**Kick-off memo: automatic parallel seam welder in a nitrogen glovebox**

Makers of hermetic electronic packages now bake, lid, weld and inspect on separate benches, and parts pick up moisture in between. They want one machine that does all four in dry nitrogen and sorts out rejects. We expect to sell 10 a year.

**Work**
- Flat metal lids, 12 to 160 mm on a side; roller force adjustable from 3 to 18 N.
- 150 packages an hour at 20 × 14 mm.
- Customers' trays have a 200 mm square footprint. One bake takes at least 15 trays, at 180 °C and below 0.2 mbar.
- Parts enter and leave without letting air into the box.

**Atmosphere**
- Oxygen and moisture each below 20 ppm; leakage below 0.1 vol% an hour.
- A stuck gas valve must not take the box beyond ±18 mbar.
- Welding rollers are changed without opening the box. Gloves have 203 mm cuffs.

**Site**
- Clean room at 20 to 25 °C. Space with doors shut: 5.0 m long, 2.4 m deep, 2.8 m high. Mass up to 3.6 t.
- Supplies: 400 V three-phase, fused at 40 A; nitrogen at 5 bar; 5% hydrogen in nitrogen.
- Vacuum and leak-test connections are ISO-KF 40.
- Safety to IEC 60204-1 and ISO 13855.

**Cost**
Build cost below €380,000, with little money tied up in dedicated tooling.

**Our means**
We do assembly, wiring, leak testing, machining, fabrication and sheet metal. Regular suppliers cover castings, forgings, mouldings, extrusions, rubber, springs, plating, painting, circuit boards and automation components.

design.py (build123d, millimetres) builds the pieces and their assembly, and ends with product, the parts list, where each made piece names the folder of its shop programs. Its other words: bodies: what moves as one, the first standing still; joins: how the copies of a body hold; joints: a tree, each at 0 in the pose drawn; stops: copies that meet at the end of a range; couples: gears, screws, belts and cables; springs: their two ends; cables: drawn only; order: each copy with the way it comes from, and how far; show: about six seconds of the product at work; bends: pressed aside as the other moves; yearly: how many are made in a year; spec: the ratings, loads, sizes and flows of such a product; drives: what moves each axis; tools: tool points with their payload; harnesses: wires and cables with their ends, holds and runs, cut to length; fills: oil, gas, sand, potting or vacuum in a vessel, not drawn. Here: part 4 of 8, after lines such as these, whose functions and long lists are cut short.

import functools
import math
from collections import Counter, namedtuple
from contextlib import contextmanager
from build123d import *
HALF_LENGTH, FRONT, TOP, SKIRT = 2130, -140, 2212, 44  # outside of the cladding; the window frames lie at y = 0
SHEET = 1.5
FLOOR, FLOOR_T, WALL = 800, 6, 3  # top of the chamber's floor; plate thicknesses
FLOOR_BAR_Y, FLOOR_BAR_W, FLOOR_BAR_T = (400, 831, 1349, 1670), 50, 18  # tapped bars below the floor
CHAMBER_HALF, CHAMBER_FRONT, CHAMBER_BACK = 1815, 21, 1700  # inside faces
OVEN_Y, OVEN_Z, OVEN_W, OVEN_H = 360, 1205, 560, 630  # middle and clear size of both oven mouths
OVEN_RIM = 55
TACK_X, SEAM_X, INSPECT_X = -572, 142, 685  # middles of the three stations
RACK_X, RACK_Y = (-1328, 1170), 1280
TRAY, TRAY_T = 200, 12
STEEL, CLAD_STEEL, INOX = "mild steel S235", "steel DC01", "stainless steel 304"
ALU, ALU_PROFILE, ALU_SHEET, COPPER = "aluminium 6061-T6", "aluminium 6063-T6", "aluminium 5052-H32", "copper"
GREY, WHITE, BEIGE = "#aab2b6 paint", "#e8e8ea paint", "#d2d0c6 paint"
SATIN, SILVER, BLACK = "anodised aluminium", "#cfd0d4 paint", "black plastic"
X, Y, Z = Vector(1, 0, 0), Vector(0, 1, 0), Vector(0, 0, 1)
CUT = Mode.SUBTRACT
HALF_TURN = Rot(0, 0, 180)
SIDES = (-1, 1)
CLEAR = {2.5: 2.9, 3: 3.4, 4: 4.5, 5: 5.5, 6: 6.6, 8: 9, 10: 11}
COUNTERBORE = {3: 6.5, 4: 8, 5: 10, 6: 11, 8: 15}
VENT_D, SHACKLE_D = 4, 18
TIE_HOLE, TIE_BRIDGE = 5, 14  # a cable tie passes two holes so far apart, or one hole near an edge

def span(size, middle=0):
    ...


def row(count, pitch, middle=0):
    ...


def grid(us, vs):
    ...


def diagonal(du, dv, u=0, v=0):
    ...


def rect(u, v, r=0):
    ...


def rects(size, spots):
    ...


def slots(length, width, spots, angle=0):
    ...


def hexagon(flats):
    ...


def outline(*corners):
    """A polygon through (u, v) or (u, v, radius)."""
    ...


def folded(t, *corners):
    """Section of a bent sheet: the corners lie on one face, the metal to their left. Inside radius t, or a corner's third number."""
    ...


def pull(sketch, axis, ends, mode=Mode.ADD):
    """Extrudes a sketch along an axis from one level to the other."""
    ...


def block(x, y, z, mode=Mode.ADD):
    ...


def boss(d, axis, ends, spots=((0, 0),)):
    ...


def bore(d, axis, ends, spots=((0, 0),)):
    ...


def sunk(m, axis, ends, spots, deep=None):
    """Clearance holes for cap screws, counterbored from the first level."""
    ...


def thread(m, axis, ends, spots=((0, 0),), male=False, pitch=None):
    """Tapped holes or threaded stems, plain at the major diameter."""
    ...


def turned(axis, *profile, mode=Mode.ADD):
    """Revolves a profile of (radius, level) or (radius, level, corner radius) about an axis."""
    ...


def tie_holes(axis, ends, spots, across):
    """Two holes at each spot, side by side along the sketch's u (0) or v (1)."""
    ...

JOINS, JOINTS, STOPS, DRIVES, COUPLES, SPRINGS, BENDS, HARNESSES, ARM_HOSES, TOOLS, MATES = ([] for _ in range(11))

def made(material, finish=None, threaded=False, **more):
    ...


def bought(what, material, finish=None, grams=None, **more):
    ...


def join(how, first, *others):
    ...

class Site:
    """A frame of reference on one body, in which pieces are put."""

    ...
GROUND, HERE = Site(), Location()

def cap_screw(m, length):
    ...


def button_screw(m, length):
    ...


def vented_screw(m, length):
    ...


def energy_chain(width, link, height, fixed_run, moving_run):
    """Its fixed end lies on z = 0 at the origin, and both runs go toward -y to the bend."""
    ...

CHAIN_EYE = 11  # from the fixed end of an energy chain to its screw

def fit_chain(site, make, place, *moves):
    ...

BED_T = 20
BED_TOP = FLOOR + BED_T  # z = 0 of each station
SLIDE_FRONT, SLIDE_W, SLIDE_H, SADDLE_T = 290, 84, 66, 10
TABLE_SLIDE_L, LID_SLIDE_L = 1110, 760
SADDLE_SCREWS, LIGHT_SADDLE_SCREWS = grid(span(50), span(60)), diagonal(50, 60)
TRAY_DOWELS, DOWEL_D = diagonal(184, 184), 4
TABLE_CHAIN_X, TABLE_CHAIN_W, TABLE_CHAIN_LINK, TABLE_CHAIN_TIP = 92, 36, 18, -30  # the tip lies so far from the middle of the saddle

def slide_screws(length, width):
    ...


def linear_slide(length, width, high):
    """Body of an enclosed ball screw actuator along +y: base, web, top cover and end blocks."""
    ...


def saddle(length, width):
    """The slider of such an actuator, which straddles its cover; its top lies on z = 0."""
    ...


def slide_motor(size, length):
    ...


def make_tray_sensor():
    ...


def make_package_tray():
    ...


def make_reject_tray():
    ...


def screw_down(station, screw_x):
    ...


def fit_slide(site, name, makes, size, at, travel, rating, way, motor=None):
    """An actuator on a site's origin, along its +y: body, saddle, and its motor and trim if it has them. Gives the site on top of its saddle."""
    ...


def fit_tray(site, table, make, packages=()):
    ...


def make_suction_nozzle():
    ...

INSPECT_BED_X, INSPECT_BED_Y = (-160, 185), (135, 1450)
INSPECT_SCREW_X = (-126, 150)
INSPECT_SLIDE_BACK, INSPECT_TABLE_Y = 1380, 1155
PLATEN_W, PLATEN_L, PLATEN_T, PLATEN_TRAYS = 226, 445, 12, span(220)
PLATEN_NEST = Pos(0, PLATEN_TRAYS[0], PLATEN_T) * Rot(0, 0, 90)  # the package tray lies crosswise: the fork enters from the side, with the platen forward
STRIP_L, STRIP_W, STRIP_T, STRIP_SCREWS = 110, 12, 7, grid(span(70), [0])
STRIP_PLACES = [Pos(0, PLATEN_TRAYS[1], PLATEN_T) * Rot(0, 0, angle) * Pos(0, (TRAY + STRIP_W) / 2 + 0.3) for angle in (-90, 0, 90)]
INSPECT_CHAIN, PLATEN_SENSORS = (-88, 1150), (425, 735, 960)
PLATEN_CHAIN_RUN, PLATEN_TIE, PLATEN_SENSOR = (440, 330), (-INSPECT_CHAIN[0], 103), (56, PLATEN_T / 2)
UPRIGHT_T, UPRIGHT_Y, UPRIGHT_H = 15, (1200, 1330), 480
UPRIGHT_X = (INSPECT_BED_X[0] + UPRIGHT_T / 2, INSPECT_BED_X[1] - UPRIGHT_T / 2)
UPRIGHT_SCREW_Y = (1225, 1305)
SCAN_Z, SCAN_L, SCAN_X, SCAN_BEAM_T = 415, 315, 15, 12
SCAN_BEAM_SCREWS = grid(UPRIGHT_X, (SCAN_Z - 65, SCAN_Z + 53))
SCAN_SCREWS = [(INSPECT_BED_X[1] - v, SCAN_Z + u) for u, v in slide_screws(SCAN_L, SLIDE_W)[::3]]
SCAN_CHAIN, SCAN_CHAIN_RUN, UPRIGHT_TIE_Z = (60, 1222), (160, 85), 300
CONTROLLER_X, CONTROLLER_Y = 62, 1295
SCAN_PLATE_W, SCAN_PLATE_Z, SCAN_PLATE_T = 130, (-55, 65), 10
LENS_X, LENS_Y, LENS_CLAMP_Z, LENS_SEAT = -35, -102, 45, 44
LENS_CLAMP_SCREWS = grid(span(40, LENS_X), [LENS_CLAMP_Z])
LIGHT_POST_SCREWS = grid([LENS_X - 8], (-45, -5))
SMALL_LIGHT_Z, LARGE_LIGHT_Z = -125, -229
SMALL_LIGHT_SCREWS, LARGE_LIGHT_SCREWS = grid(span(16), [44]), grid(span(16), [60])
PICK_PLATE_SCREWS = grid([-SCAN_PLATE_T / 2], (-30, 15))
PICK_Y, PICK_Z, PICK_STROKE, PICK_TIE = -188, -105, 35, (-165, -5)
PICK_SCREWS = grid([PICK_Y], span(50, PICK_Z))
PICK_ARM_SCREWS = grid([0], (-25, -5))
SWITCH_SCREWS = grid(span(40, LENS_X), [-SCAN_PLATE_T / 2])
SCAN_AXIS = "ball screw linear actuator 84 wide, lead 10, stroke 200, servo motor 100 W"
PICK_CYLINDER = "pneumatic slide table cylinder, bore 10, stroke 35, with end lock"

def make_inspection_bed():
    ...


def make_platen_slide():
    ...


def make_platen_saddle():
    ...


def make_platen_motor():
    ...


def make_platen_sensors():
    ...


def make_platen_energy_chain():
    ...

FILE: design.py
@made(ALU, SATIN)
def make_inspection_platen():
    with BuildPart() as part:
        pull(rect(span(PLATEN_W), span(PLATEN_L), 3), "z", (0, PLATEN_T))
        sunk(5, "z", (PLATEN_T, 0), SADDLE_SCREWS)
        bore(DOWEL_D, "z", (PLATEN_T, PLATEN_T - 7), [tuple(Site(PLATEN_NEST).point(*at)[:2]) for at in TRAY_DOWELS])
        thread(3, "z", (PLATEN_T, 0), [tuple(Site(place).point(*at)[:2]) for place in STRIP_PLACES for at in STRIP_SCREWS])
        thread(4, "y", (-PLATEN_L / 2, 12 - PLATEN_L / 2), [PLATEN_SENSOR])
        tie_holes("z", (0, PLATEN_T), [PLATEN_TIE], 0)
        pull(slots(30, 14, [PLATEN_TIE]), "z", (PLATEN_T, PLATEN_T - 2), CUT)  # the tie lies sunk below the tray
    return part.part


@made("acetal (POM)", BLACK)
def make_tray_edge_strip():
    with BuildPart() as part:  # three of them locate the reject tray
        pull(rect(span(STRIP_L), span(STRIP_W), 2), "z", (0, STRIP_T))
        bore(CLEAR[3], "z", (0, STRIP_T), STRIP_SCREWS)
    return part.part


@made(ALU, SATIN)
def make_inspection_upright():
    depth = UPRIGHT_Y[1] - UPRIGHT_Y[0]
    screws = [(0, y - UPRIGHT_Y[0]) for y in UPRIGHT_SCREW_Y]
    with BuildPart() as part:
        pull(outline((-45, 0), (depth + 45, 0), (depth, 230), (depth, UPRIGHT_H), (0, UPRIGHT_H), (0, 230)), "x", span(UPRIGHT_T))
        thread(6, "z", (0, 16), screws)
        thread(5, "z", (UPRIGHT_H, UPRIGHT_H - 14), screws[1:])
        thread(5, "y", (0, 14), [(0, z) for _, z in SCAN_BEAM_SCREWS[:2]])
        bore(TIE_HOLE, "x", span(UPRIGHT_T), [(depth - 7, UPRIGHT_TIE_Z)])
    return part.part


@made(ALU, SATIN)
def make_scan_beam():
    with BuildPart() as part:
        block(INSPECT_BED_X, (-SCAN_BEAM_T, 0), (-85, UPRIGHT_H - SCAN_Z))
        sunk(5, "y", (-SCAN_BEAM_T, 0), [(u, v - SCAN_Z) for u, v in SCAN_BEAM_SCREWS])
        sunk(5, "y", (0, -SCAN_BEAM_T), [(u, v - SCAN_Z) for u, v in SCAN_SCREWS])
    return part.part


@made(ALU, SATIN)
def make_inspection_shelf():
    with BuildPart() as part:
        block(INSPECT_BED_X, (0, UPRIGHT_Y[1] - UPRIGHT_Y[0]), (0, 10))
        sunk(5, "z", (10, 0), grid(UPRIGHT_X, [UPRIGHT_SCREW_Y[1] - UPRIGHT_Y[0]]))
        thread(4, "z", (0, 10), [(SCAN_CHAIN[0] + CHAIN_EYE, SCAN_CHAIN[1] - UPRIGHT_Y[0])])
        bore(CLEAR[4], "z", (0, 10), grid(span(150, CONTROLLER_X), [CONTROLLER_Y - UPRIGHT_Y[0]]))
    return part.part


@bought("sealed terminal box 200 x 120 x 75 with 24 V field I/O", "ABS", BEIGE, 900)
def make_terminal_box():
    with BuildPart() as part:
        pull(rect(span(200), (0, 120), 6), "y", span(75))
        pull(rect(span(176), (12, 108), 4), "y", (-37.5, -36.5), CUT)
        pull(rect(span(50), span(20, 60), 2), "y", (-37.5, -36.5))
        pull(rect(span(202), (-1, 121)) - rect(span(198), (1, 119), 5), "y", (-20, -19), CUT)  # the lid's seam
        thread(4, "z", (0, 10), grid(span(150), [0]))
    return part.part


@bought(SCAN_AXIS, ALU_PROFILE, SATIN, 2500)
def make_scan_slide():
    return linear_slide(SCAN_L, SLIDE_W, SLIDE_H)


@bought(SCAN_AXIS, ALU, SATIN, 550)
def make_scan_saddle():
    return saddle(80, SLIDE_W)


@bought(SCAN_AXIS, STEEL, "black paint", 900)
def make_scan_motor():
    return slide_motor(60, 90)


@bought("energy chain 16 x 32, R45", "PA6", BLACK, 170, flexible=True)
def make_scan_energy_chain():
    return energy_chain(TABLE_CHAIN_W, 20, 110, *SCAN_CHAIN_RUN)


@made(ALU, SATIN)
def make_scan_plate():
    faces = (-SCAN_PLATE_T, 0)
    with BuildPart() as part:
        block(span(SCAN_PLATE_W), faces, SCAN_PLATE_Z)
        sunk(5, "y", faces, [(v, u) for u, v in LIGHT_SADDLE_SCREWS])
        sunk(4, "y", faces[::-1], LENS_CLAMP_SCREWS)
        thread(4, "y", faces, LIGHT_POST_SCREWS)
        thread(4, "x", (SCAN_PLATE_W / 2, SCAN_PLATE_W / 2 - 14), PICK_PLATE_SCREWS)
        thread(4, "z", (SCAN_PLATE_Z[1], SCAN_PLATE_Z[1] - 9), SWITCH_SCREWS)
    return part.part


@made(ALU, SATIN)
def make_lens_clamp():
    back = -SCAN_PLATE_T - LENS_Y
    with BuildPart() as part:
        pull(outline((-30, back), (-30, -30, 20), (30, -30, 20), (30, back)), "z", span(12))
        bore(LENS_SEAT, "z", span(12))
        thread(4, "y", (back, back - 12), grid(span(40), [0]))
        thread(4, "y", (-30, -20))
    return part.part


@bought("inspection camera 24 V 3 W with telecentric lens", ALU, "black paint", 900)
def make_inspection_camera():
    with BuildPart() as part:
        pull(rect(span(29), span(29), 2), "z", (26, 76))
        turned("z", (0, 26), (21.98, 26), (21.98, -12), (19, -14), (19, -48), (37, -105), (37, -160), (0, -160))
        for r, z in ((22, 18), (19, -26), (19, -42)):  # seams between the lens's rings
            turned("z", (r - 1, z), (r + 1, z), (r + 1, z + 1), (r - 1, z + 1), mode=CUT)
        with Locations((0, 0, 23)), PolarLocations(22, 24):  # the fluted lock ring
            Box(1.2, 2.5, 8.5, mode=CUT)
    return part.part


@made(ALU, SATIN)
def make_light_post():
    back = -SCAN_PLATE_T - LENS_Y
    front = back - 14
    arms = [(front, SMALL_LIGHT_Z + 8, 5), (38, SMALL_LIGHT_Z + 8), (38, SMALL_LIGHT_Z), (front, SMALL_LIGHT_Z, 5), (front, LARGE_LIGHT_Z + 8, 5), (52, LARGE_LIGHT_Z + 8), (52, LARGE_LIGHT_Z)]
    with BuildPart() as part:
        pull(outline((back, 5), (front, 5), *arms, (back, LARGE_LIGHT_Z)), "x", span(30))
        bore(CLEAR[4], "y", (front, back), [(u - LENS_X, v) for u, v in LIGHT_POST_SCREWS])
        bore(CLEAR[3], "z", (SMALL_LIGHT_Z, SMALL_LIGHT_Z + 8), SMALL_LIGHT_SCREWS)
        bore(CLEAR[3], "z", (LARGE_LIGHT_Z, LARGE_LIGHT_Z + 8), LARGE_LIGHT_SCREWS)
    return part.part


def ring_light(outside, inside, high, screws):
    with BuildPart() as part:
        turned("z", (inside / 2, 0), (outside / 2, 0), (outside / 2, -high), (outside / 2 - 4, -high), (inside / 2, -10))
        with PolarLocations(outside / 2, 36):
            Box(2, 3, 2 * high, mode=CUT)
        thread(3, "z", (0, -6), screws)
    return part.part


@bought("LED ring light 104, 24 V 6 W", ALU, "black paint", 190)
def make_small_ring_light():
    return ring_light(104, 76, 26, SMALL_LIGHT_SCREWS)


@bought("low-angle LED ring light 140, 24 V 10 W", ALU, "black paint", 380)
def make_large_ring_light():
    return ring_light(140, 100, 32, LARGE_LIGHT_SCREWS)


@made(ALU, SATIN)
def make_pick_plate():
    with BuildPart() as part:
        pull(outline((0, 30), (-157, 30), (-212, -35), (-212, -150), (-147, -150), (-147, -80, 10), (-120, -45, 10), (0, -45)), "x", (0, 10))
        sunk(4, "x", (10, 0), PICK_PLATE_SCREWS + PICK_SCREWS)
        tie_holes("x", (0, 10), [PICK_TIE], 0)
        bore(6, "x", (0, 10), grid(row(3, 28, -100), [-5]))
    return part.part


@bought(PICK_CYLINDER, ALU, SATIN, 170)
def make_pick_cylinder():
    with BuildPart() as part:
        block((-20, 0), span(36), span(80))
        block((-24, -20), span(12), span(80))
        thread(4, "x", (0, -11), grid([0], span(50)))
    return part.part


@bought(PICK_CYLINDER, ALU, SATIN, 60)
def make_pick_slide():
    with BuildPart() as part:
        block((-32, -20.5), span(30), span(80))
        block((-24.05, -20), span(12.1), span(80), CUT)
        thread(3, "x", (-32, -25), PICK_ARM_SCREWS)
    return part.part


PICK_NOZZLE = (-85, -4)


@made(ALU, SATIN, threaded=True)
def make_pick_arm():
    with BuildPart() as part:
        pull(outline((-32, 5), (-38, 5), (-38, -135, 5), (-95, -135), (-95, -145), (-32, -145)), "y", (-12, 8))
        bore(CLEAR[3], "x", (-38, -32), PICK_ARM_SCREWS)
        thread(5, "z", (-145, -135), [PICK_NOZZLE])
    return part.part


SWITCH_BRACKET_H, SWITCH_BRACKET_TIES = 122.5, ((18, 110), (14, 24))


@made(INOX)
def make_switch_bracket():
    with BuildPart() as part:  # it also tows the energy chain
        pull(folded(2, (-12, 0), (10, 0), (10, SWITCH_BRACKET_H - 2), (130, SWITCH_BRACKET_H - 2)), "x", span(56))
        bore(CLEAR[4], "z", (0, 2), [(u - LENS_X, v) for u, v in SWITCH_SCREWS])
        bore(CLEAR[4], "y", (8, 10), [(0, 100)])
        for at, across in zip(SWITCH_BRACKET_TIES, (1, 0)):
            tie_holes("z", (SWITCH_BRACKET_H - 2, SWITCH_BRACKET_H), [at], across)
    return part.part


@bought("digital vacuum switch 24 V with display", "ABS", "#d8d8d8 plastic", 45)
def make_vacuum_switch():
    with BuildPart() as part:
        pull(rect(span(30), span(30), 2), "y", (-28, 0))
        block(span(22), (-28, -27), (-3, 11), CUT)
        boss(4.5, "y", (-28, -29), grid(row(3, 8), [-9]))  # keys below the display
        thread(4, "y", (0, -8))
    return part.part


def fit_scan_head(head):
    with head.aside("scan plate", Y * -30):
        head.put(make_scan_plate)
        head.put(make_lens_clamp, Pos(LENS_X, LENS_Y, LENS_CLAMP_Z), Y * -20)
        head.fasten(cap_screw(4, 14), "+y", -5, LENS_CLAMP_SCREWS)
        lens = head.at(Pos(LENS_X, LENS_Y, 0))
        lens.put(make_inspection_camera, Pos(0, 0, LENS_CLAMP_Z), Z * -100)
        lens.fasten(cap_screw(4, 14), "-y", -36, [(0, LENS_CLAMP_Z)])
    head.fasten(cap_screw(5, 10), "-y", 6 - SCAN_PLATE_T, [(v, u) for u, v in LIGHT_SADDLE_SCREWS], Y * -15, X * -300)
    lens.put(make_light_post, HERE, X * -60)
    head.fasten(cap_screw(4, 22), "-y", -SCAN_PLATE_T - 14, LIGHT_POST_SCREWS)
    for make, z, screws in ((make_small_ring_light, SMALL_LIGHT_Z, SMALL_LIGHT_SCREWS), (make_large_ring_light, LARGE_LIGHT_Z, LARGE_LIGHT_SCREWS)):
        lens.put(make, Pos(0, 0, z), Y * -160)
        lens.fasten(cap_screw(3, 12), "+z", z + 8, screws)
    edge = SCAN_PLATE_W / 2
    head.put(make_pick_plate, Pos(edge, 0, 0), X * 30)
    head.fasten(cap_screw(4, 14), "+x", edge + 5, PICK_PLATE_SCREWS)
    seat = Pos(edge, PICK_Y, PICK_Z)
    pick = head.joint("reject pick", "slide", Z, (-PICK_STROKE, 0), seat)
    pick.drive(head.step([head.copy(make_pick_cylinder, seat), pick.copy(make_pick_slide)], Y * -50), 32, 39, 200, brake=True)
    head.fasten(cap_screw(4, 14), "+x", edge + 5, PICK_SCREWS)
    pick.put(make_pick_arm, HERE, Y * -40)
    pick.fasten(cap_screw(3, 12), "-x", -38, PICK_ARM_SCREWS)
    TOOLS.append({"on": pick.put(make_suction_nozzle, Pos(*PICK_NOZZLE, -145), Z * -10), "at": pick.point(*PICK_NOZZLE, -173), "payload_kg": 0.05})
    top = head.at(Pos(LENS_X, 0, SCAN_PLATE_Z[1]))
    top.put(make_switch_bracket, HERE, Z * 30)
    head.fasten(button_screw(4, 8), "+z", SCAN_PLATE_Z[1] + 2, SWITCH_SCREWS)
    top.put(make_vacuum_switch, Pos(0, 8, 100), Y * -20)
    top.fasten(button_screw(4, 8), "+y", 10, [(0, 100)])


def fit_inspection_station():
    station = GROUND.at(Pos(INSPECT_X, 0, BED_TOP))
    with station.aside("inspection station", Z * 70, X * 18, Y * -1700):
        station.put(make_inspection_bed)
        foot = station.at(Pos(0, INSPECT_SLIDE_BACK, 0) * HALF_TURN)
        sled = fit_slide(foot, "inspection table", (make_platen_slide, make_platen_saddle, make_platen_motor, make_platen_sensors), (TABLE_SLIDE_L, SLIDE_H), INSPECT_SLIDE_BACK - INSPECT_TABLE_Y, (120, 820), (340, 1000, 400), Z * 30)
        foot.fasten(cap_screw(5, 22), "-z", 6 - BED_T, slide_screws(TABLE_SLIDE_L, SLIDE_W))
        fit_chain(station, make_platen_energy_chain, Pos(*INSPECT_CHAIN, 0), Z * 30)
        platen = sled.put(make_inspection_platen, HERE, Z * 30)
        sled.fasten(cap_screw(5, 12), "+z", PLATEN_T - 6, SADDLE_SCREWS)
        for place in STRIP_PLACES:
            sled.put(make_tray_edge_strip, place, Z * 20)
            sled.at(place).fasten(cap_screw(3, 12), "+z", STRIP_T, STRIP_SCREWS)
        sled.put(make_tray_sensor, Pos(PLATEN_SENSOR[0], -PLATEN_L / 2, PLATEN_SENSOR[1]), Y * -20)
        fit_tray(sled.at(PLATEN_NEST), platen, make_package_tray, (35, 34))
        fit_tray(sled.at(Pos(0, PLATEN_TRAYS[1], PLATEN_T)), platen, make_reject_tray, (5,))
        TOOLS.append({"on": platen, "at": sled.point(0, 0, PLATEN_T), "payload_kg": 4})
        station.put_all(make_inspection_upright, [Pos(x, UPRIGHT_Y[0], 0) for x in UPRIGHT_X], Z * 30)
        station.fasten(cap_screw(6, 25), "-z", 7 - BED_T, grid(UPRIGHT_X, UPRIGHT_SCREW_Y))
        with station.aside("scan beam", Y * -40):
            station.put(make_scan_beam, Pos(0, UPRIGHT_Y[0], SCAN_Z))
            face = Plane((INSPECT_BED_X[1], UPRIGHT_Y[0] - SCAN_BEAM_T, SCAN_Z), x_dir=Z, z_dir=-Y).location
            scan = fit_slide(station.at(face), "inspection scan", (make_scan_slide, make_scan_saddle, make_scan_motor), (SCAN_L, SLIDE_H), INSPECT_BED_X[1] - SCAN_X, (55, 255), (170, 500, 400), Z * 30)
            station.fasten(cap_screw(5, 16), "+y", UPRIGHT_Y[0] - 6, SCAN_SCREWS)
        station.fasten(cap_screw(5, 16), "-y", UPRIGHT_Y[0] - 6, SCAN_BEAM_SCREWS)
        station.put(make_inspection_shelf, Pos(0, UPRIGHT_Y[0], UPRIGHT_H), Z * 30)
        station.fasten(cap_screw(5, 16), "+z", UPRIGHT_H + 4, grid(UPRIGHT_X, UPRIGHT_SCREW_Y[1:]))
        station.put(make_terminal_box, Pos(CONTROLLER_X, CONTROLLER_Y, UPRIGHT_H + 10), Z * 30)
        station.fasten(cap_screw(4, 16), "-z", UPRIGHT_H, grid(span(150, CONTROLLER_X), [CONTROLLER_Y]))
        fit_chain(station, make_scan_energy_chain, Pos(*SCAN_CHAIN, UPRIGHT_H + 10) * Rot(0, 0, -90), Z * 30)
        fit_scan_head(Site(Pos(scan.frame.position), scan.body))
    screw_down(station, INSPECT_SCREW_X)


# ================================================================ buffer racks
RACK_W, RACK_D, RACK_H, RACK_BAR, RACK_FOOT_T = 396, 260, 612, 20, 10
RACK_POSTS = grid(span(RACK_W - RACK_BAR), span(RACK_D - RACK_BAR))
RACK_SHELF_Z = [66 + 58 * k for k in range(9)]  # each has 42 clear above it, for the fork and its clamp
RACK_SLOT, RACK_SLOT_Z = (2.5, 6), [z - 0.75 for z in RACK_SHELF_Z]  # width and depth
RACK_RAIL_Z = (35, RACK_H - 30)
RACK_RAILS = grid([(RACK_BAR - RACK_D) / 2], RACK_RAIL_Z)
RACK_SCREWS = grid(span(RACK_W - RACK_BAR), [FLOOR_BAR_Y[2] - RACK_Y])


def rack_section():
    """20 x 20 construction profile, with a core hole for M5."""
    with BuildSketch() as sketch:
        RectangleRounded(RACK_BAR, RACK_BAR, 1.5)
        with PolarLocations(RACK_BAR / 2, 4):
            RectangleRounded(8, 6, 1, mode=CUT)
        Circle(2.1, mode=CUT)
    return sketch.sketch


def slotted_profile(axis, ends):
    pull(rack_section(), axis, ends)
    thread(5, axis, (ends[0], ends[0] + 14))
    thread(5, axis, (ends[1], ends[1] - 14))


@made(ALU_PROFILE, SATIN)
def make_rack_post():
    with BuildPart() as part:
        slotted_profile("z", (0, RACK_H))
        for z in RACK_SLOT_Z:
            block((RACK_BAR / 2 - RACK_SLOT[1], RACK_BAR / 2), span(RACK_BAR), span(RACK_SLOT[0], z), CUT)
        sunk(5, "x", span(RACK_BAR), grid([0], RACK_RAIL_Z))
    return part.part


@made(ALU_PROFILE, SATIN)
def make_rack_rail():
    with BuildPart() as part:
        slotted_profile("x", span(RACK_W - 2 * RACK_BAR))
    return part.part


@made(ALU, SATIN)
def make_rack_foot():
    with BuildPart() as part:
        block(span(RACK_BAR), span(RACK_D), (-RACK_FOOT_T, 0))
        sunk(5, "z", (-RACK_FOOT_T, 0), grid([0], span(RACK_D - RACK_BAR)))
        bore(CLEAR[8], "z", (-RACK_FOOT_T, 0), [(0, RACK_SCREWS[0][1])])
    return part.part


@made(ALU_SHEET, SATIN)
def make_rack_shelf():
    half, clear = RACK_D / 2, RACK_W - 2 * RACK_BAR
    with BuildPart() as part:
        pull(folded(2, (half, -16), (half, 0), (-half, 0), (-half, -16)), "x", span(clear - 2))
        block(span(clear + 11), span(RACK_D - 8), (-2, 0))  # its corners lie in slots of the posts
        block(span(RACK_W - 4), span(RACK_D - 2 * RACK_BAR - 0.4), (-2, 0))
    return part.part


@made(ALU_SHEET, SATIN)
def make_rack_top():
    with BuildPart() as part:
        half = RACK_D / 2 + 4
        pull(folded(2, (half, -18), (half, 2), (-half, 2), (-half, -18)), "x", span(RACK_W))
        bore(CLEAR[5], "z", (0, 2), RACK_POSTS)
        bore(6, "y", span(2 * half), grid(span(RACK_W - RACK_BAR), [-11]))
    return part.part


def fit_racks():
    for k, x in enumerate(RACK_X, 1):
        rack = GROUND.at(Pos(x, RACK_Y, FLOOR + RACK_FOOT_T))
        with rack.aside(f"rack {k}", Z * 70, Y * -1600):
            for s in SIDES:
                u = s * (RACK_W - RACK_BAR) / 2
                with rack.aside(f"rack {k} side {s + 2}", X * s * 30):
                    rack.put(make_rack_foot, Pos(u, 0, 0))
                    rack.put_all(make_rack_post, [Pos(u, v, 0) * Rot(0, 0, 90 + 90 * s) for v in span(RACK_D - RACK_BAR)], Z * 20)
                    rack.fasten(cap_screw(5, 16), "-z", 6 - RACK_FOOT_T, grid([u], span(RACK_D - RACK_BAR)))
                if s < 0:
                    rack.put_all(make_rack_rail, [Pos(0, v, z) for v, z in RACK_RAILS], X * 20)
                    rack.put_all(make_rack_shelf, [Pos(0, 0, z) for z in RACK_SHELF_Z], X * 40)
                rack.fasten(cap_screw(5, 22), "-x" if s < 0 else "+x", s * (RACK_W / 2 - 6), RACK_RAILS)
            top = rack.put(make_rack_top, Pos(0, 0, RACK_H), Z * 30)
            rack.fasten(button_screw(5, 10), "+z", RACK_H + 2, RACK_POSTS)
        for s, screw in zip(SIDES, RACK_SCREWS):
            rack.fasten(cap_screw(8, 25), "+z", 0, [screw], Z * 25, X * s * 25, Z * 100)
        join("rests", top, rack.put(make_terminal_box, Pos(0, 0, RACK_H + 2), Z * 20, Y * -1600))


# ================================================================ hand-over stand, within reach of the gloves
HANDOVER_AT, HANDOVER_W, HANDOVER_D, HANDOVER_H, HANDOVER_T = (360, 160), 270, 190, 135, 8
HANDOVER_BAY_X = span(HANDOVER_W / 2 - 2)


@made(INOX)
def make_handover_stand():
    half = HANDOVER_D / 2 - 2
    with BuildPart() as part:
        pull(folded(2, (-half, 0), (-half, HANDOVER_H - 2), (half, HANDOVER_H - 2), (half, 0)), "x", span(HANDOVER_W))
        bore(CLEAR[4], "z", (HANDOVER_H - 2, HANDOVER_H), grid(HANDOVER_BAY_X, [0]))
    return part.part


@made(ALU, SATIN)
def make_handover_plate():
    with BuildPart() as part:
        pull(rect(span(HANDOVER_W), span(HANDOVER_D), 5), "z", (0, HANDOVER_T))
        for x in HANDOVER_BAY_X:
            pull(rect(span(HANDOVER_W / 2 - 6, x), span(HANDOVER_D - 8), 4), "z", (HANDOVER_T, HANDOVER_T - 1.5), CUT)
            bore(4, "z", (0, HANDOVER_T), grid(span(60, x), span(90)))
        thread(4, "z", (0, HANDOVER_T), grid(HANDOVER_BAY_X, [0]))
    return part.part


def fit_handover_stand(floor):
    site = GROUND.at(Pos(*HANDOVER_AT, FLOOR))
    with site.aside("hand-over stand", Z * 70, X * -200, Y * -500):
        join("rests", floor, site.put(make_handover_stand))
        site.put(make_handover_plate, Pos(0, 0, HANDOVER_H), Z * 20)
        site.fasten(button_screw(4, 8), "-z", HANDOVER_H - 2, grid(HANDOVER_BAY_X, [0]))


# ================================================================ bake oven and exit lock
# Their origin is the middle of the mouth on the end wall's inner face, with +x into the chamber.
SEAT_T, OVEN_FLANGE_T, OUTER_FLANGE_T, OVEN_WALL, OVEN_R = 15, 12, 15, 5, 10
OVEN_FACE = CHAMBER_HALF - HALF_LENGTH - 10  # the outer door's seat, just proud of the cladding
SHELL_X = (OVEN_FACE + OUTER_FLANGE_T, -WALL - OVEN_FLANGE_T)
OVEN_RIB_X, OVEN_RIB_T = -175, 10
OVEN_PORT_X, HEATER_PORT_Y = -110, 225  # pumping port below, filling port above, and beside it the heaters' leads
OVEN_BOLTS = [*grid(span(OVEN_W + 84), span(400)), *grid(span(340), span(OVEN_H + 84))]
SEAL_OFFSET, SEAL_CORD, SEAL_GROOVE = 14, 5, (6.5, 3.8)
DOVETAIL_W, DOVETAIL_DEPTH, DOVETAIL_ANGLE = 12, 6, 76  # the groove that keeps a door's seal
SEAL_FOOT_T, LIP_PROUD = 3, 2.5
SHELF_Z = [247 - 66 * k for k in range(9)]  # their tops
SHELF_X, SHELF_L, SHELF_W, SHELF_T, LADDER_W, LADDER_D = -145, 270, 520, 15, 220, 32
TRAY_LANE_Y, TRAY_LANE_DEPTH = span(230), 1.5
RUNG_TOOTH_Y, RUNG_TOOTH_W, RUNG_TOOTH_H, SHELF_GROOVE_W = 28, 5.4, 2, (6, 10)  # guided on the keeper's side, a shelf grows toward the other when hot
KEEPER_T, KEEPER_Y, KEEPER_SCREWS = 6, (9, 27), grid([14], [SHELF_Z[k] + 25 for k in (1, 7)])  # from the ladder's back
DOOR_LAP, INNER_DOOR_T, OUTER_DOOR_T = 25, 20, 25
INNER_DOOR_OPEN, CLAMP_STROKE = 660, 10
BACKING_T, GUIDE_PIN_Z, GUIDE_PIN_D = 15, span(310), 19.8  # in bushes of 20: the door may be 27 K warmer than its carrier
GUIDE_BUSH_SEAT, GUIDE_BUSH_SCREWS = 29, grid(span(43), [0])  # each bush finds its place on its pin, and is then screwed tight
SHIELD_W, SHIELD_H, SHIELD_T, SHIELD_GAP = 540, 590, 0.8, 4
SHIELD_SCREWS = grid(span(SHIELD_W - 16), span(400))
INNER_DOOR_X = SEAT_T + CLAMP_STROKE
BACKING_X = INNER_DOOR_X + INNER_DOOR_T
CARRIER_X, CARRIER_T, CARRIER_W, CARRIER_Z = 100, 20, 160, (-385, 470)
CLAMP_SCREWS = diagonal(50, 50)
TRACK_Y, TRACK_L, TRACK_T, TRACK_Z = 412, 1480, 12, (347, 490)  # the door's beam
TRACK_X = SEAT_T + TRACK_T
RUNNER_X, RUNNER_L, SHAFT_Z, RODLESS_Z = 65, 90, 373, 455
SHAFT_D, RODLESS_D, TRACK_PAD_Y, TRACK_PAD_Z = 20, 27, span(1060), (SHAFT_Z + RODLESS_Z) / 2
SHAFT_AT, RODLESS_AT = [(0, SHAFT_Z - TRACK_PAD_Z)], [(0, RODLESS_Z - TRACK_PAD_Z)]
TRACK_SCREW_Z = span(32)
TRACK_SCREWS, TRACK_ROW = grid(TRACK_PAD_Y, TRACK_SCREW_Z), grid(row(3, 330), [0])
RUNNER_SCREWS = grid(span(50), (SHAFT_Z, RODLESS_Z))
FLOOR_GUIDE_W, FLOOR_GUIDE_L, FLOOR_GUIDE_T, FLOOR_GUIDE_Y = 100, 1300, 12, 390
FLOOR_GROOVE = (10.4, 9)  # width and depth
SHOE_SCREWS = grid(span(80), [CARRIER_Z[0] + 15])
DOOR_CHAIN_X, DOOR_CHAIN_H, DOOR_CHAIN_RUN = 162, 200, (570, 300)
SHOE_T, DOOR_TOW_Z = 10, FLOOR + FLOOR_GUIDE_T + DOOR_CHAIN_H + 0.5 - OVEN_Z
SHOE_FACE = CARRIER_X + CARRIER_T + SHOE_T
OUTER_PIVOT = (OVEN_FACE - OUTER_DOOR_T / 2 - 0.1, OVEN_W / 2 + 32)
OUTER_DOOR_SWING, OUTER_PIVOT_D, OUTER_HEEL_R, OUTER_TOE_R = 170, 10, 12, 3

HINGE_GAP, HINGE_H, HINGE_BORE = 2, 22, 10.2  # the door stands on a washer, and grows into the gap above it
HINGE_Z, HINGE_SCREW_Y = OVEN_H / 2 + DOOR_LAP + HINGE_GAP + HINGE_H / 2, (-22, -44)
LATCH_Y, HANDLE_Y, HANDLE_SCREWS = -OVEN_W / 2 - 41, -220, span(180)
LATCH_SCREWS = grid([LATCH_Y], span(34))
DOOR_SENSOR_Z, FLAG_W, FLAG_X = 90, 28, (-21, -1)  # the sensor lets go when the door is 1 off its seat, with the lip still sealing
FLAG_SCREWS = grid([-14], span(14, DOOR_SENSOR_Z))
LATCH_ARM_T, LATCH_ROD_D, LATCH_SQUARE, LATCH_PULL = 8, 16, 11, 10
LATCH_BORE, LATCH_PISTON_X = 40, (34, 42)
CURTAIN_Y, CURTAIN_Z, CURTAIN_H = OVEN_W / 2 + 41, -128, 320  # the light curtain behind the glove ports
CURTAIN_SCREW_Z = span(CURTAIN_H - 20)


def mouth(grow, r=None):
    return rect(span(OVEN_W + 2 * grow), span(OVEN_H + 2 * grow), r or OVEN_R + grow)


def mouth_frame(ends, rim=OVEN_RIM, inside=0):
    pull(mouth(rim, 10), "x", ends)
    pull(mouth(inside), "x", ends, CUT)


def seal_groove(face, way):
    with BuildSketch() as ring:
        add(mouth(SEAL_OFFSET + SEAL_GROOVE[0] / 2))
        add(mouth(SEAL_OFFSET - SEAL_GROOVE[0] / 2), mode=CUT)
    pull(ring.sketch, "x", (face, face + way * SEAL_GROOVE[1]), CUT)


def round_the_mouth(*corners, mode=Mode.ADD):
    """Sweeps a section of (x, outward) along the middle line of a seal."""
    path = Plane.YZ * mouth(SEAL_OFFSET).wire()
    along = path % 0 * math.copysign(1, (path % 0).cross(X).dot(path @ 0))
    sweep(Plane(path @ 0, x_dir=X, z_dir=along) * outline(*corners), path=path, mode=mode)


def dovetail_half(depth):
    return DOVETAIL_W / 2 - (DOVETAIL_DEPTH - depth) / math.tan(math.radians(DOVETAIL_ANGLE))


def dovetail_groove(way):
    half = [(way * depth, dovetail_half(depth)) for depth in (0, DOVETAIL_DEPTH)]
    round_the_mouth(*half, *[(x, -u) for x, u in half[::-1]], mode=CUT)


@made(INOX)
def make_door_seat():
    with BuildPart() as part:
        mouth_frame((0, SEAT_T))
        thread(6, "x", (0, 12), OVEN_BOLTS)
        thread(4, "x", (SEAT_T, SEAT_T - 9), grid(span(2 * CURTAIN_Y), [CURTAIN_Z + z for z in CURTAIN_SCREW_Z]))
    return part.part


@made(INOX)
def make_oven_flange():
    with BuildPart() as part:
        mouth_frame((-OVEN_FLANGE_T, 0))
        seal_groove(0, -1)
        bore(CLEAR[6], "x", (-OVEN_FLANGE_T, 0), OVEN_BOLTS)
    return part.part


def oven_shell(*ports_y):
    half, top = OVEN_W / 2, OVEN_H / 2
    with BuildPart() as part:
        pull(folded(OVEN_WALL, (-half, 0), (-half, top, OVEN_R), (half, top, OVEN_R), (half, 0)), "x", span(SHELL_X[1] - SHELL_X[0]))
        bore(KF_SPIGOT, "z", (top, top + OVEN_WALL), grid([OVEN_PORT_X - sum(SHELL_X) / 2], ports_y))
    return part.part


@made(INOX)
def make_oven_half_shell():
    return oven_shell(0)


@made(INOX)
def make_oven_roof_shell():
    return oven_shell(0, HEATER_PORT_Y)


@made(INOX)
def make_oven_rib():
    with BuildPart() as part:
        mouth_frame(span(OVEN_RIB_T), OVEN_RIM, OVEN_WALL + 0.2)
        bore(SHACKLE_D, "x", span(OVEN_RIB_T), grid(span(OVEN_W / 2), [OVEN_H / 2 + 32]))
    return part.part


@made(INOX)
def make_oven_outer_flange():
    with BuildPart() as part:
        mouth_frame((0, OUTER_FLANGE_T))
        bore(LATCH_ROD_D + 1, "x", (0, OUTER_FLANGE_T), [(LATCH_Y, 0)])
        sunk(4, "x", (0, OUTER_FLANGE_T), LATCH_SCREWS)
        thread(6, "x", (0, OUTER_FLANGE_T), grid([OUTER_PIVOT[1] + y for y in HINGE_SCREW_Y], span(2 * HINGE_Z)))
        thread(12, "x", (0, OUTER_FLANGE_T), [(LATCH_Y, DOOR_SENSOR_Z)], pitch=1)
    return part.part


@bought("spliced O-ring, cord 5, FKM", "rubber FKM", "black rubber")
def make_oven_seal():
    with BuildPart() as part:
        path = Plane.YZ * mouth(SEAL_OFFSET - (SEAL_GROOVE[0] - SEAL_CORD) / 2 - 0.1).wire()  # stretched on the groove's inner wall
        with BuildSketch(Plane(path @ 0, z_dir=path % 0)):
            Circle(SEAL_CORD / 2)
        sweep(path=path)
    return part.part


def lip_seal(*tip):
    top = DOVETAIL_DEPTH - SEAL_FOOT_T
    sole, neck = dovetail_half(DOVETAIL_DEPTH) + 0.1, dovetail_half(top) + 0.1
    with BuildPart() as part:  # 0.1 N/mm, 260 N in all, folds its lip into the groove, and the higher pressure outside presses the lip on
        round_the_mouth((DOVETAIL_DEPTH, -sole), (DOVETAIL_DEPTH, sole), (top, neck), (top, -1.6), *tip, (top, -4.2), (top, -neck))
    return part.part


@bought("spliced vacuum lip seal with dovetail foot 12, FKM, for the inner doors", "rubber FKM", "black rubber")
def make_inner_door_seal():
    return lip_seal((1 - LIP_PROUD, 3), (-LIP_PROUD, 2))


@bought("spliced vacuum lip seal with dovetail foot 12, FKM, for the outer doors", "rubber FKM", "black rubber")
def make_outer_door_seal():
    return lip_seal((1, 4), (-0.4, 3.6))  # the same section, with its lip folded by the shut door


@made(INOX)
def make_shelf_ladder():
    half, high = LADDER_W / 2, OVEN_H - 2 * OVEN_R - 2
    with BuildPart() as part:
        pull(folded(2, (-half, LADDER_D), (-half, 0), (half, 0), (half, LADDER_D)), "z", span(high))
        for z in SHELF_Z:
            block(span(LADDER_W), ((OVEN_W - SHELF_W) / 2 - 2.5, LADDER_D), (z - SHELF_T, z + 0.3), CUT)
            pull(rects((2, RUNG_TOOTH_W), grid(span(LADDER_W - 2), [RUNG_TOOTH_Y])), "z", (z - SHELF_T, z - SHELF_T + RUNG_TOOTH_H))
        bore(8, "y", (0, 2), grid(range(-75, 76, 30), [z + 25 for z in SHELF_Z]))
        thread(3, "x", (-half, 2 - half), KEEPER_SCREWS)
    return part.part


@made(ALU)
def make_oven_shelf():
    with BuildPart() as part:  # bare, so that it holds no water and lies earthed on the ladders
        pull(rect(span(SHELF_L), span(SHELF_W), 4), "z", (-SHELF_T, 0))
        pull(slots(22, KEEPER_T + 0.4, [(-(LADDER_W + KEEPER_T) / 2, -SHELF_W / 2)], 90), "z", (-SHELF_T, 0), CUT)  # for the keeper
        for width, y in zip(SHELF_GROOVE_W, span(OVEN_W - 2 * RUNG_TOOTH_Y)):
            block(span(SHELF_L), span(width, y), (-SHELF_T, RUNG_TOOTH_H + 0.5 - SHELF_T), CUT)
        pull(rects((SHELF_L, TRAY + 2), grid([0], TRAY_LANE_Y)), "z", (-TRAY_LANE_DEPTH, 0), CUT)  # lanes keep the trays in line with the fork
    return part.part


@made(INOX)
def make_shelf_keeper():
    with BuildPart() as part:  # it stands in a notch of each shelf; without it they slide out by the outer door
        block((-KEEPER_T, 0), KEEPER_Y, (SHELF_Z[-1] - SHELF_T, SHELF_Z[0]))
        bore(CLEAR[3], "x", (-KEEPER_T, 0), KEEPER_SCREWS)
    return part.part


@bought("silicone heater mat 230 V 300 W, vacuum baked, with earthed screen, thermocouple, thermostat and thermal fuse", "silicone", "#5a3a34 rubber", 220)
def make_shelf_heater():
    with BuildPart() as part:
        pull(rect(span(SHELF_L - 30), span(OVEN_W - 80), 8), "z", (-1.5, 0))
    return part.part


@made(ALU, "polished aluminium", threaded=True)
def make_inner_door():
    with BuildPart() as part:
        pull(mouth(DOOR_LAP, 12), "x", (0, INNER_DOOR_T))
        dovetail_groove(1)
        thread(10, "x", (INNER_DOOR_T, INNER_DOOR_T - 14), grid([0], GUIDE_PIN_Z))
        thread(4, "x", (0, 9), SHIELD_SCREWS)
    return part.part


@made(INOX, "polished stainless steel")
def make_door_heat_shield():
    with BuildPart() as part:  # bright on both faces, it lets 60 W of the shelves' heat through, and the door stays within 15 K of the room
        pull(rect(span(SHIELD_W), span(SHIELD_H), 5), "x", (0, SHIELD_T))
        bore(CLEAR[5], "x", (0, SHIELD_T), SHIELD_SCREWS)  # wide for its M4 screws, as it grows when hot
    return part.part


@bought("steatite spacer 4.3 x 10 x 4", "ceramic steatite", grams=1)
def make_shield_spacer():
    with BuildPart() as part:
        boss(10, "x", (0, SHIELD_GAP))
        bore(4.3, "x", (0, SHIELD_GAP))
    return part.part


@made(ALU, SATIN, threaded=True)
def make_door_backing():
    with BuildPart() as part:
        pull(rect(span(280), span(390), 4), "x", (0, BACKING_T))
        thread(12, "x", (BACKING_T, 0))
        bore(CLEAR[10], "x", (BACKING_T, 0), grid([0], GUIDE_PIN_Z))
    return part.part


@made(INOX, threaded=True)
def make_door_guide_pin():
    with BuildPart() as part:  # its shoulder clamps the backing to the door
        turned("x", (0, -6), (5, -6), (5, 0), (GUIDE_PIN_D / 2, 0), (GUIDE_PIN_D / 2, 103), (8, 105), (0, 105))
        thread(10, "x", (-6, -BACKING_T - 11.5), male=True)
        bore(5, "z", span(20), [(97, 0)])  # for a tommy bar
    return part.part


@bought("dry-running guide bush 20 x 28, PTFE lined, with bolting flange 54", "phosphor bronze", INOX, 210)
def make_door_guide_bush():
    with BuildPart() as part:
        turned("x", (10, -CARRIER_T), (14, -CARRIER_T), (14, 0), (27, 0), (27, 6), (16, 6), (16, 25), (10, 25))
        bore(CLEAR[5], "x", (0, 6), GUIDE_BUSH_SCREWS)
    return part.part


@made(ALU, SATIN)
def make_door_carrier():
    faces = (0, CARRIER_T)
    with BuildPart() as part:
        pull(rect(span(CARRIER_W), CARRIER_Z, 3), "x", faces)
        bore(GUIDE_BUSH_SEAT, "x", faces, grid([0], GUIDE_PIN_Z))
        bore(22, "x", faces)
        thread(5, "x", faces, CLAMP_SCREWS + SHOE_SCREWS + [(u, z) for z in GUIDE_PIN_Z for u, _ in GUIDE_BUSH_SCREWS])
        sunk(6, "x", faces[::-1], RUNNER_SCREWS)
    return part.part


CLAMP_CYLINDER = "compact pneumatic cylinder, bore 50, stroke 15, with floating rod end, pilot check valves and two reed switches"  # the door meets its seat first, and stays shut without gas
RODLESS = "guided rodless pneumatic cylinder, bore 25, with ball bushings and two clamped stroke stops with shock absorbers M14"
SWING_CLAMP = "pneumatic swing clamp cylinder, bore 40, 90 degrees and then a pull of 10, with pilot check valves and position switch"


@bought(CLAMP_CYLINDER, ALU, SATIN, 420)
def make_clamp_cylinder():
    with BuildPart() as part:
        pull(rect(span(66), span(66), 6), "x", (0, 48))
        bore(20.1, "x", (0, 40))
        sunk(5, "x", (48, 0), CLAMP_SCREWS, 8)
    return part.part


@bought(CLAMP_CYLINDER, INOX, grams=230)
def make_clamp_rod():
    with BuildPart() as part:
        boss(20, "x", (0, CARRIER_X + CARRIER_T + 39.9 - BACKING_X - BACKING_T))
        thread(12, "x", (0, -13), male=True)
    return part.part


@made(INOX)
def make_track_pad():
    with BuildPart() as part:
        block((0, SEAT_T), (TRACK_PAD_Y[0] - 30, TRACK_PAD_Y[1] + 30), span(50))
        thread(6, "x", (SEAT_T, 0), TRACK_SCREWS + TRACK_ROW)
    return part.part


@made(ALU, SATIN)
def make_door_track():
    with BuildPart() as part:
        pull(rect(span(TRACK_L), [z - TRACK_PAD_Z for z in TRACK_Z], 3), "x", (0, TRACK_T))
        bore(CLEAR[6], "x", (0, TRACK_T), TRACK_SCREWS)
        sunk(6, "x", (TRACK_T, 0), TRACK_ROW)
    return part.part


@bought(RODLESS, INOX, "chrome", 4400)
def make_rodless_cylinder():
    foot = TRACK_X - RUNNER_X
    with BuildPart() as part:
        boss(RODLESS_D, "y", TRACK_PAD_Y, RODLESS_AT)
        boss(SHAFT_D, "y", TRACK_PAD_Y, SHAFT_AT)
        for s, y in zip(SIDES, TRACK_PAD_Y):
            pull(rect((foot, 18), (-64, 68), 4), "y", span(16, y))
            pull(rect(span(50), span(68, RODLESS_AT[0][1]), 6), "y", span(22, y + s * 19))
        sunk(6, "x", (18, foot), TRACK_SCREWS, 10 - foot)
    return part.part


@bought(RODLESS, ALU, SATIN, 1500)
def make_rodless_slider():
    face = CARRIER_X - RUNNER_X
    with BuildPart() as part:
        pull(rect((-25, face), span(132), 3), "y", span(RUNNER_L))
        bore(RODLESS_D + 0.1, "y", span(RUNNER_L), RODLESS_AT)
        bore(SHAFT_D + 0.05, "y", span(RUNNER_L), SHAFT_AT)
        thread(6, "x", (face, face - 14), [(u, v - TRACK_PAD_Z) for u, v in RUNNER_SCREWS])
    return part.part


@bought(RODLESS, ALU, SATIN, 160)
def make_rodless_stop():
    with BuildPart() as part:  # clamped on the guide shaft, it ends the door's travel
        pull(rect(span(36), (SHAFT_AT[0][1] - 18, 12), 3), "y", (0, 20))
        bore(SHAFT_D, "y", (0, 20), SHAFT_AT)
        boss(14, "y", (0, 60))  # the shock absorber, without its plunger
    return part.part


@made(INOX)
def make_floor_guide():
    with BuildPart() as part:
        block((-25, FLOOR_GUIDE_W - 25), span(FLOOR_GUIDE_L), (0, FLOOR_GUIDE_T))
        block(span(FLOOR_GROOVE[0]), span(FLOOR_GUIDE_L), (FLOOR_GUIDE_T - FLOOR_GROOVE[1], FLOOR_GUIDE_T), CUT)
        thread(4, "z", (FLOOR_GUIDE_T, 0), [(DOOR_CHAIN_X - CARRIER_X - CARRIER_T - 5, 0)])
    return part.part


@made("acetal (POM)", "white plastic")
def make_door_shoe():
    with BuildPart() as part:
        pull(rect(span(120), (FLOOR + 4 - OVEN_Z - SHOE_SCREWS[0][1], 12), 4), "x", (0, SHOE_T))
        bore(CLEAR[5], "x", (0, SHOE_T), [(u, 0) for u, _ in SHOE_SCREWS])
    return part.part


@bought("energy chain 14 x 22, R90", "PA6", BLACK, 340, flexible=True)
def make_door_energy_chain():
    return energy_chain(26, 18, DOOR_CHAIN_H, *DOOR_CHAIN_RUN)


@made(INOX)
def make_door_tow_bracket():
    with BuildPart() as part:  # it tows the energy chain
        pull(folded(2, (SHOE_FACE + 2, CARRIER_Z[0]), (SHOE_FACE + 2, DOOR_TOW_Z), (DOOR_CHAIN_X + 16, DOOR_TOW_Z)), "y", span(100))
        bore(CLEAR[5], "x", (SHOE_FACE, SHOE_FACE + 2), SHOE_SCREWS)
        tie_holes("z", (DOOR_TOW_Z, DOOR_TOW_Z + 2), [(DOOR_CHAIN_X, 0)], 0)
    return part.part


@made(INOX)
def make_wall_duct():
    with BuildPart() as part:
        pull(folded(SHEET, (0, 45), (0, 0), (40, 0), (40, 25)), "y", span(1560))
    return part.part


@made(ALU, SATIN)
def make_outer_door():
    r, high = OUTER_DOOR_T / 2, OVEN_H + 2 * DOOR_LAP
    heel = OUTER_PIVOT[1] + OUTER_HEEL_R
    with BuildPart() as part:
        pull(outline((0, -OVEN_W / 2 - DOOR_LAP), (0, heel, OUTER_HEEL_R), (-2 * r, heel, OUTER_HEEL_R), (-2 * r, -OVEN_W / 2 - DOOR_LAP, OUTER_TOE_R)), "z", span(high))
        dovetail_groove(-1)
        for s in SIDES:
            thread(8, "z", (s * high / 2, s * (high / 2 - 18)), [(-r, OUTER_PIVOT[1])])
        thread(6, "x", (-2 * r, 13 - 2 * r), grid([HANDLE_Y], HANDLE_SCREWS))
        thread(8, "z", (high / 2, high / 2 - 18), [(-r, 0)])  # for an eye bolt
        thread(4, "x", (0, -9), SHIELD_SCREWS)
        thread(4, "y", (-OVEN_W / 2 - DOOR_LAP, 9 - OVEN_W / 2 - DOOR_LAP), FLAG_SCREWS)
    return part.part


@made(INOX)
def make_oven_hinge_block():
    faces = (-OUTER_DOOR_T / 2, OUTER_DOOR_T / 2 + 0.1)
    with BuildPart() as part:  # its screws are tightened while the door lies on its seat, which brings both pivots in line
        pull(rect(faces, (-56, 14), 3), "z", span(HINGE_H))
        bore(HINGE_BORE, "z", span(HINGE_H))
        sunk(6, "x", faces, grid(HINGE_SCREW_Y, [0]))
    return part.part


@bought("bronze thrust washer 10 x 20 x 2", "phosphor bronze", grams=4)
def make_hinge_washer():
    with BuildPart() as part:
        boss(20, "z", span(HINGE_GAP))
        bore(HINGE_BORE, "z", span(HINGE_GAP))
    return part.part


@made(INOX)
def make_door_flag():
    with BuildPart() as part:
        block(FLAG_X, (-FLAG_W, 0), span(FLAG_W, DOOR_SENSOR_Z))
        sunk(4, "y", (-FLAG_W, 0), FLAG_SCREWS)
    return part.part


@bought("inductive safety sensor M12 x 1, flush, range 2, two channels, 24 V 1 W", INOX, grams=35)
def make_outer_door_sensor():
    with BuildPart() as part:
        thread(12, "x", (OUTER_FLANGE_T, 0), male=True, pitch=1)
        pull(hexagon(17), "x", (OUTER_FLANGE_T, OUTER_FLANGE_T + 4))
        boss(11, "x", (OUTER_FLANGE_T, 50))
    return part.part


@bought("bow handle 180", "PA6", BLACK, 90)
def make_oven_handle():
    with BuildPart() as part:
        pull(rect((-48, 20), span(204), 18), "y", span(24))
        pull(rect((-32, 30), span(156), 10), "y", span(24), CUT)
        block((0, 30), span(24), span(204), CUT)
        sunk(6, "x", (-48, 0), grid([0], HANDLE_SCREWS), 42)
    return part.part


@bought(SWING_CLAMP, ALU, SATIN, 480)
def make_latch_cylinder():
    with BuildPart() as part:
        pull(rect(span(52), span(52), 4), "x", (0, 70))
        bore(LATCH_ROD_D + 0.1, "x", (0, LATCH_PISTON_X[0]))
        bore(LATCH_BORE, "x", (LATCH_PISTON_X[0] - LATCH_PULL, LATCH_PISTON_X[1] + 3))
        bore(4, "x", (LATCH_PISTON_X[1], 70))
        thread(4, "x", (0, 8), [(0, v) for _, v in LATCH_SCREWS])
    return part.part


LATCH_REACH = OUTER_FLANGE_T + OUTER_DOOR_T + 0.15


@bought(SWING_CLAMP, ALU, grams=24)
def make_latch_piston():
    with BuildPart() as part:  # the groove that swings the rod at the end of the stroke is left out
        boss(LATCH_BORE - 0.1, "x", LATCH_PISTON_X)
        bore(LATCH_ROD_D + 0.1, "x", (LATCH_PISTON_X[0], LATCH_PISTON_X[1] - 2))
    return part.part


@bought(SWING_CLAMP, INOX, grams=130)
def make_latch_rod():
    with BuildPart() as part:
        boss(LATCH_ROD_D, "x", (-LATCH_REACH, LATCH_PISTON_X[1] - 2))
        block((-LATCH_REACH - 7.8, -LATCH_REACH), span(LATCH_SQUARE), span(LATCH_SQUARE))
        thread(8, "x", (-LATCH_REACH - 7.8, 11 - LATCH_REACH))
    return part.part


@made(INOX)
def make_latch_arm():
    half = 12
    with BuildPart() as part:  # it swings over the door with room to spare, and is then pulled on to it
        pull(outline((-half, -half, 8), (36, -half, 4), (36, half, 4), (-half, half, 8)), "x", (-LATCH_ARM_T, 0))
        block((-LATCH_ARM_T, 0), span(LATCH_SQUARE + 0.2), span(LATCH_SQUARE + 0.2), CUT)
    return part.part


@bought("twin stick of a safety light curtain, type 4, 24 V 3 W, 280 high, range 4 m, with two captive screws M4", ALU, SATIN, 130)
def make_light_curtain():
    screws = grid([0], CURTAIN_SCREW_Z)
    with BuildPart() as part:  # its beams pass behind all ten front ports, so a hand in any of their gloves stops the drives
        pull(rect((0, 14), span(24), 2), "z", span(CURTAIN_H))
        block((13.5, 14), span(8), span(CURTAIN_H - 40), CUT)
        bore(COUNTERBORE[4], "x", (14, 11), screws)
        thread(4, "x", (0, -7), screws, male=True)
    return part.part


def oven_site(s):
    return GROUND.at(Pos(s * CHAMBER_HALF, OVEN_Y, OVEN_Z) * Rot(0, 0, 90 + 90 * s))


def fit_heat_shield(face):
    face.put_all(make_shield_spacer, [Pos(0, *at) for at in SHIELD_SCREWS], X * 20)
    face.put(make_door_heat_shield, Pos(SHIELD_GAP, 0, 0), X * 20)
    face.fasten(vented_screw(4, 12), "+x", SHIELD_GAP + SHIELD_T, SHIELD_SCREWS)
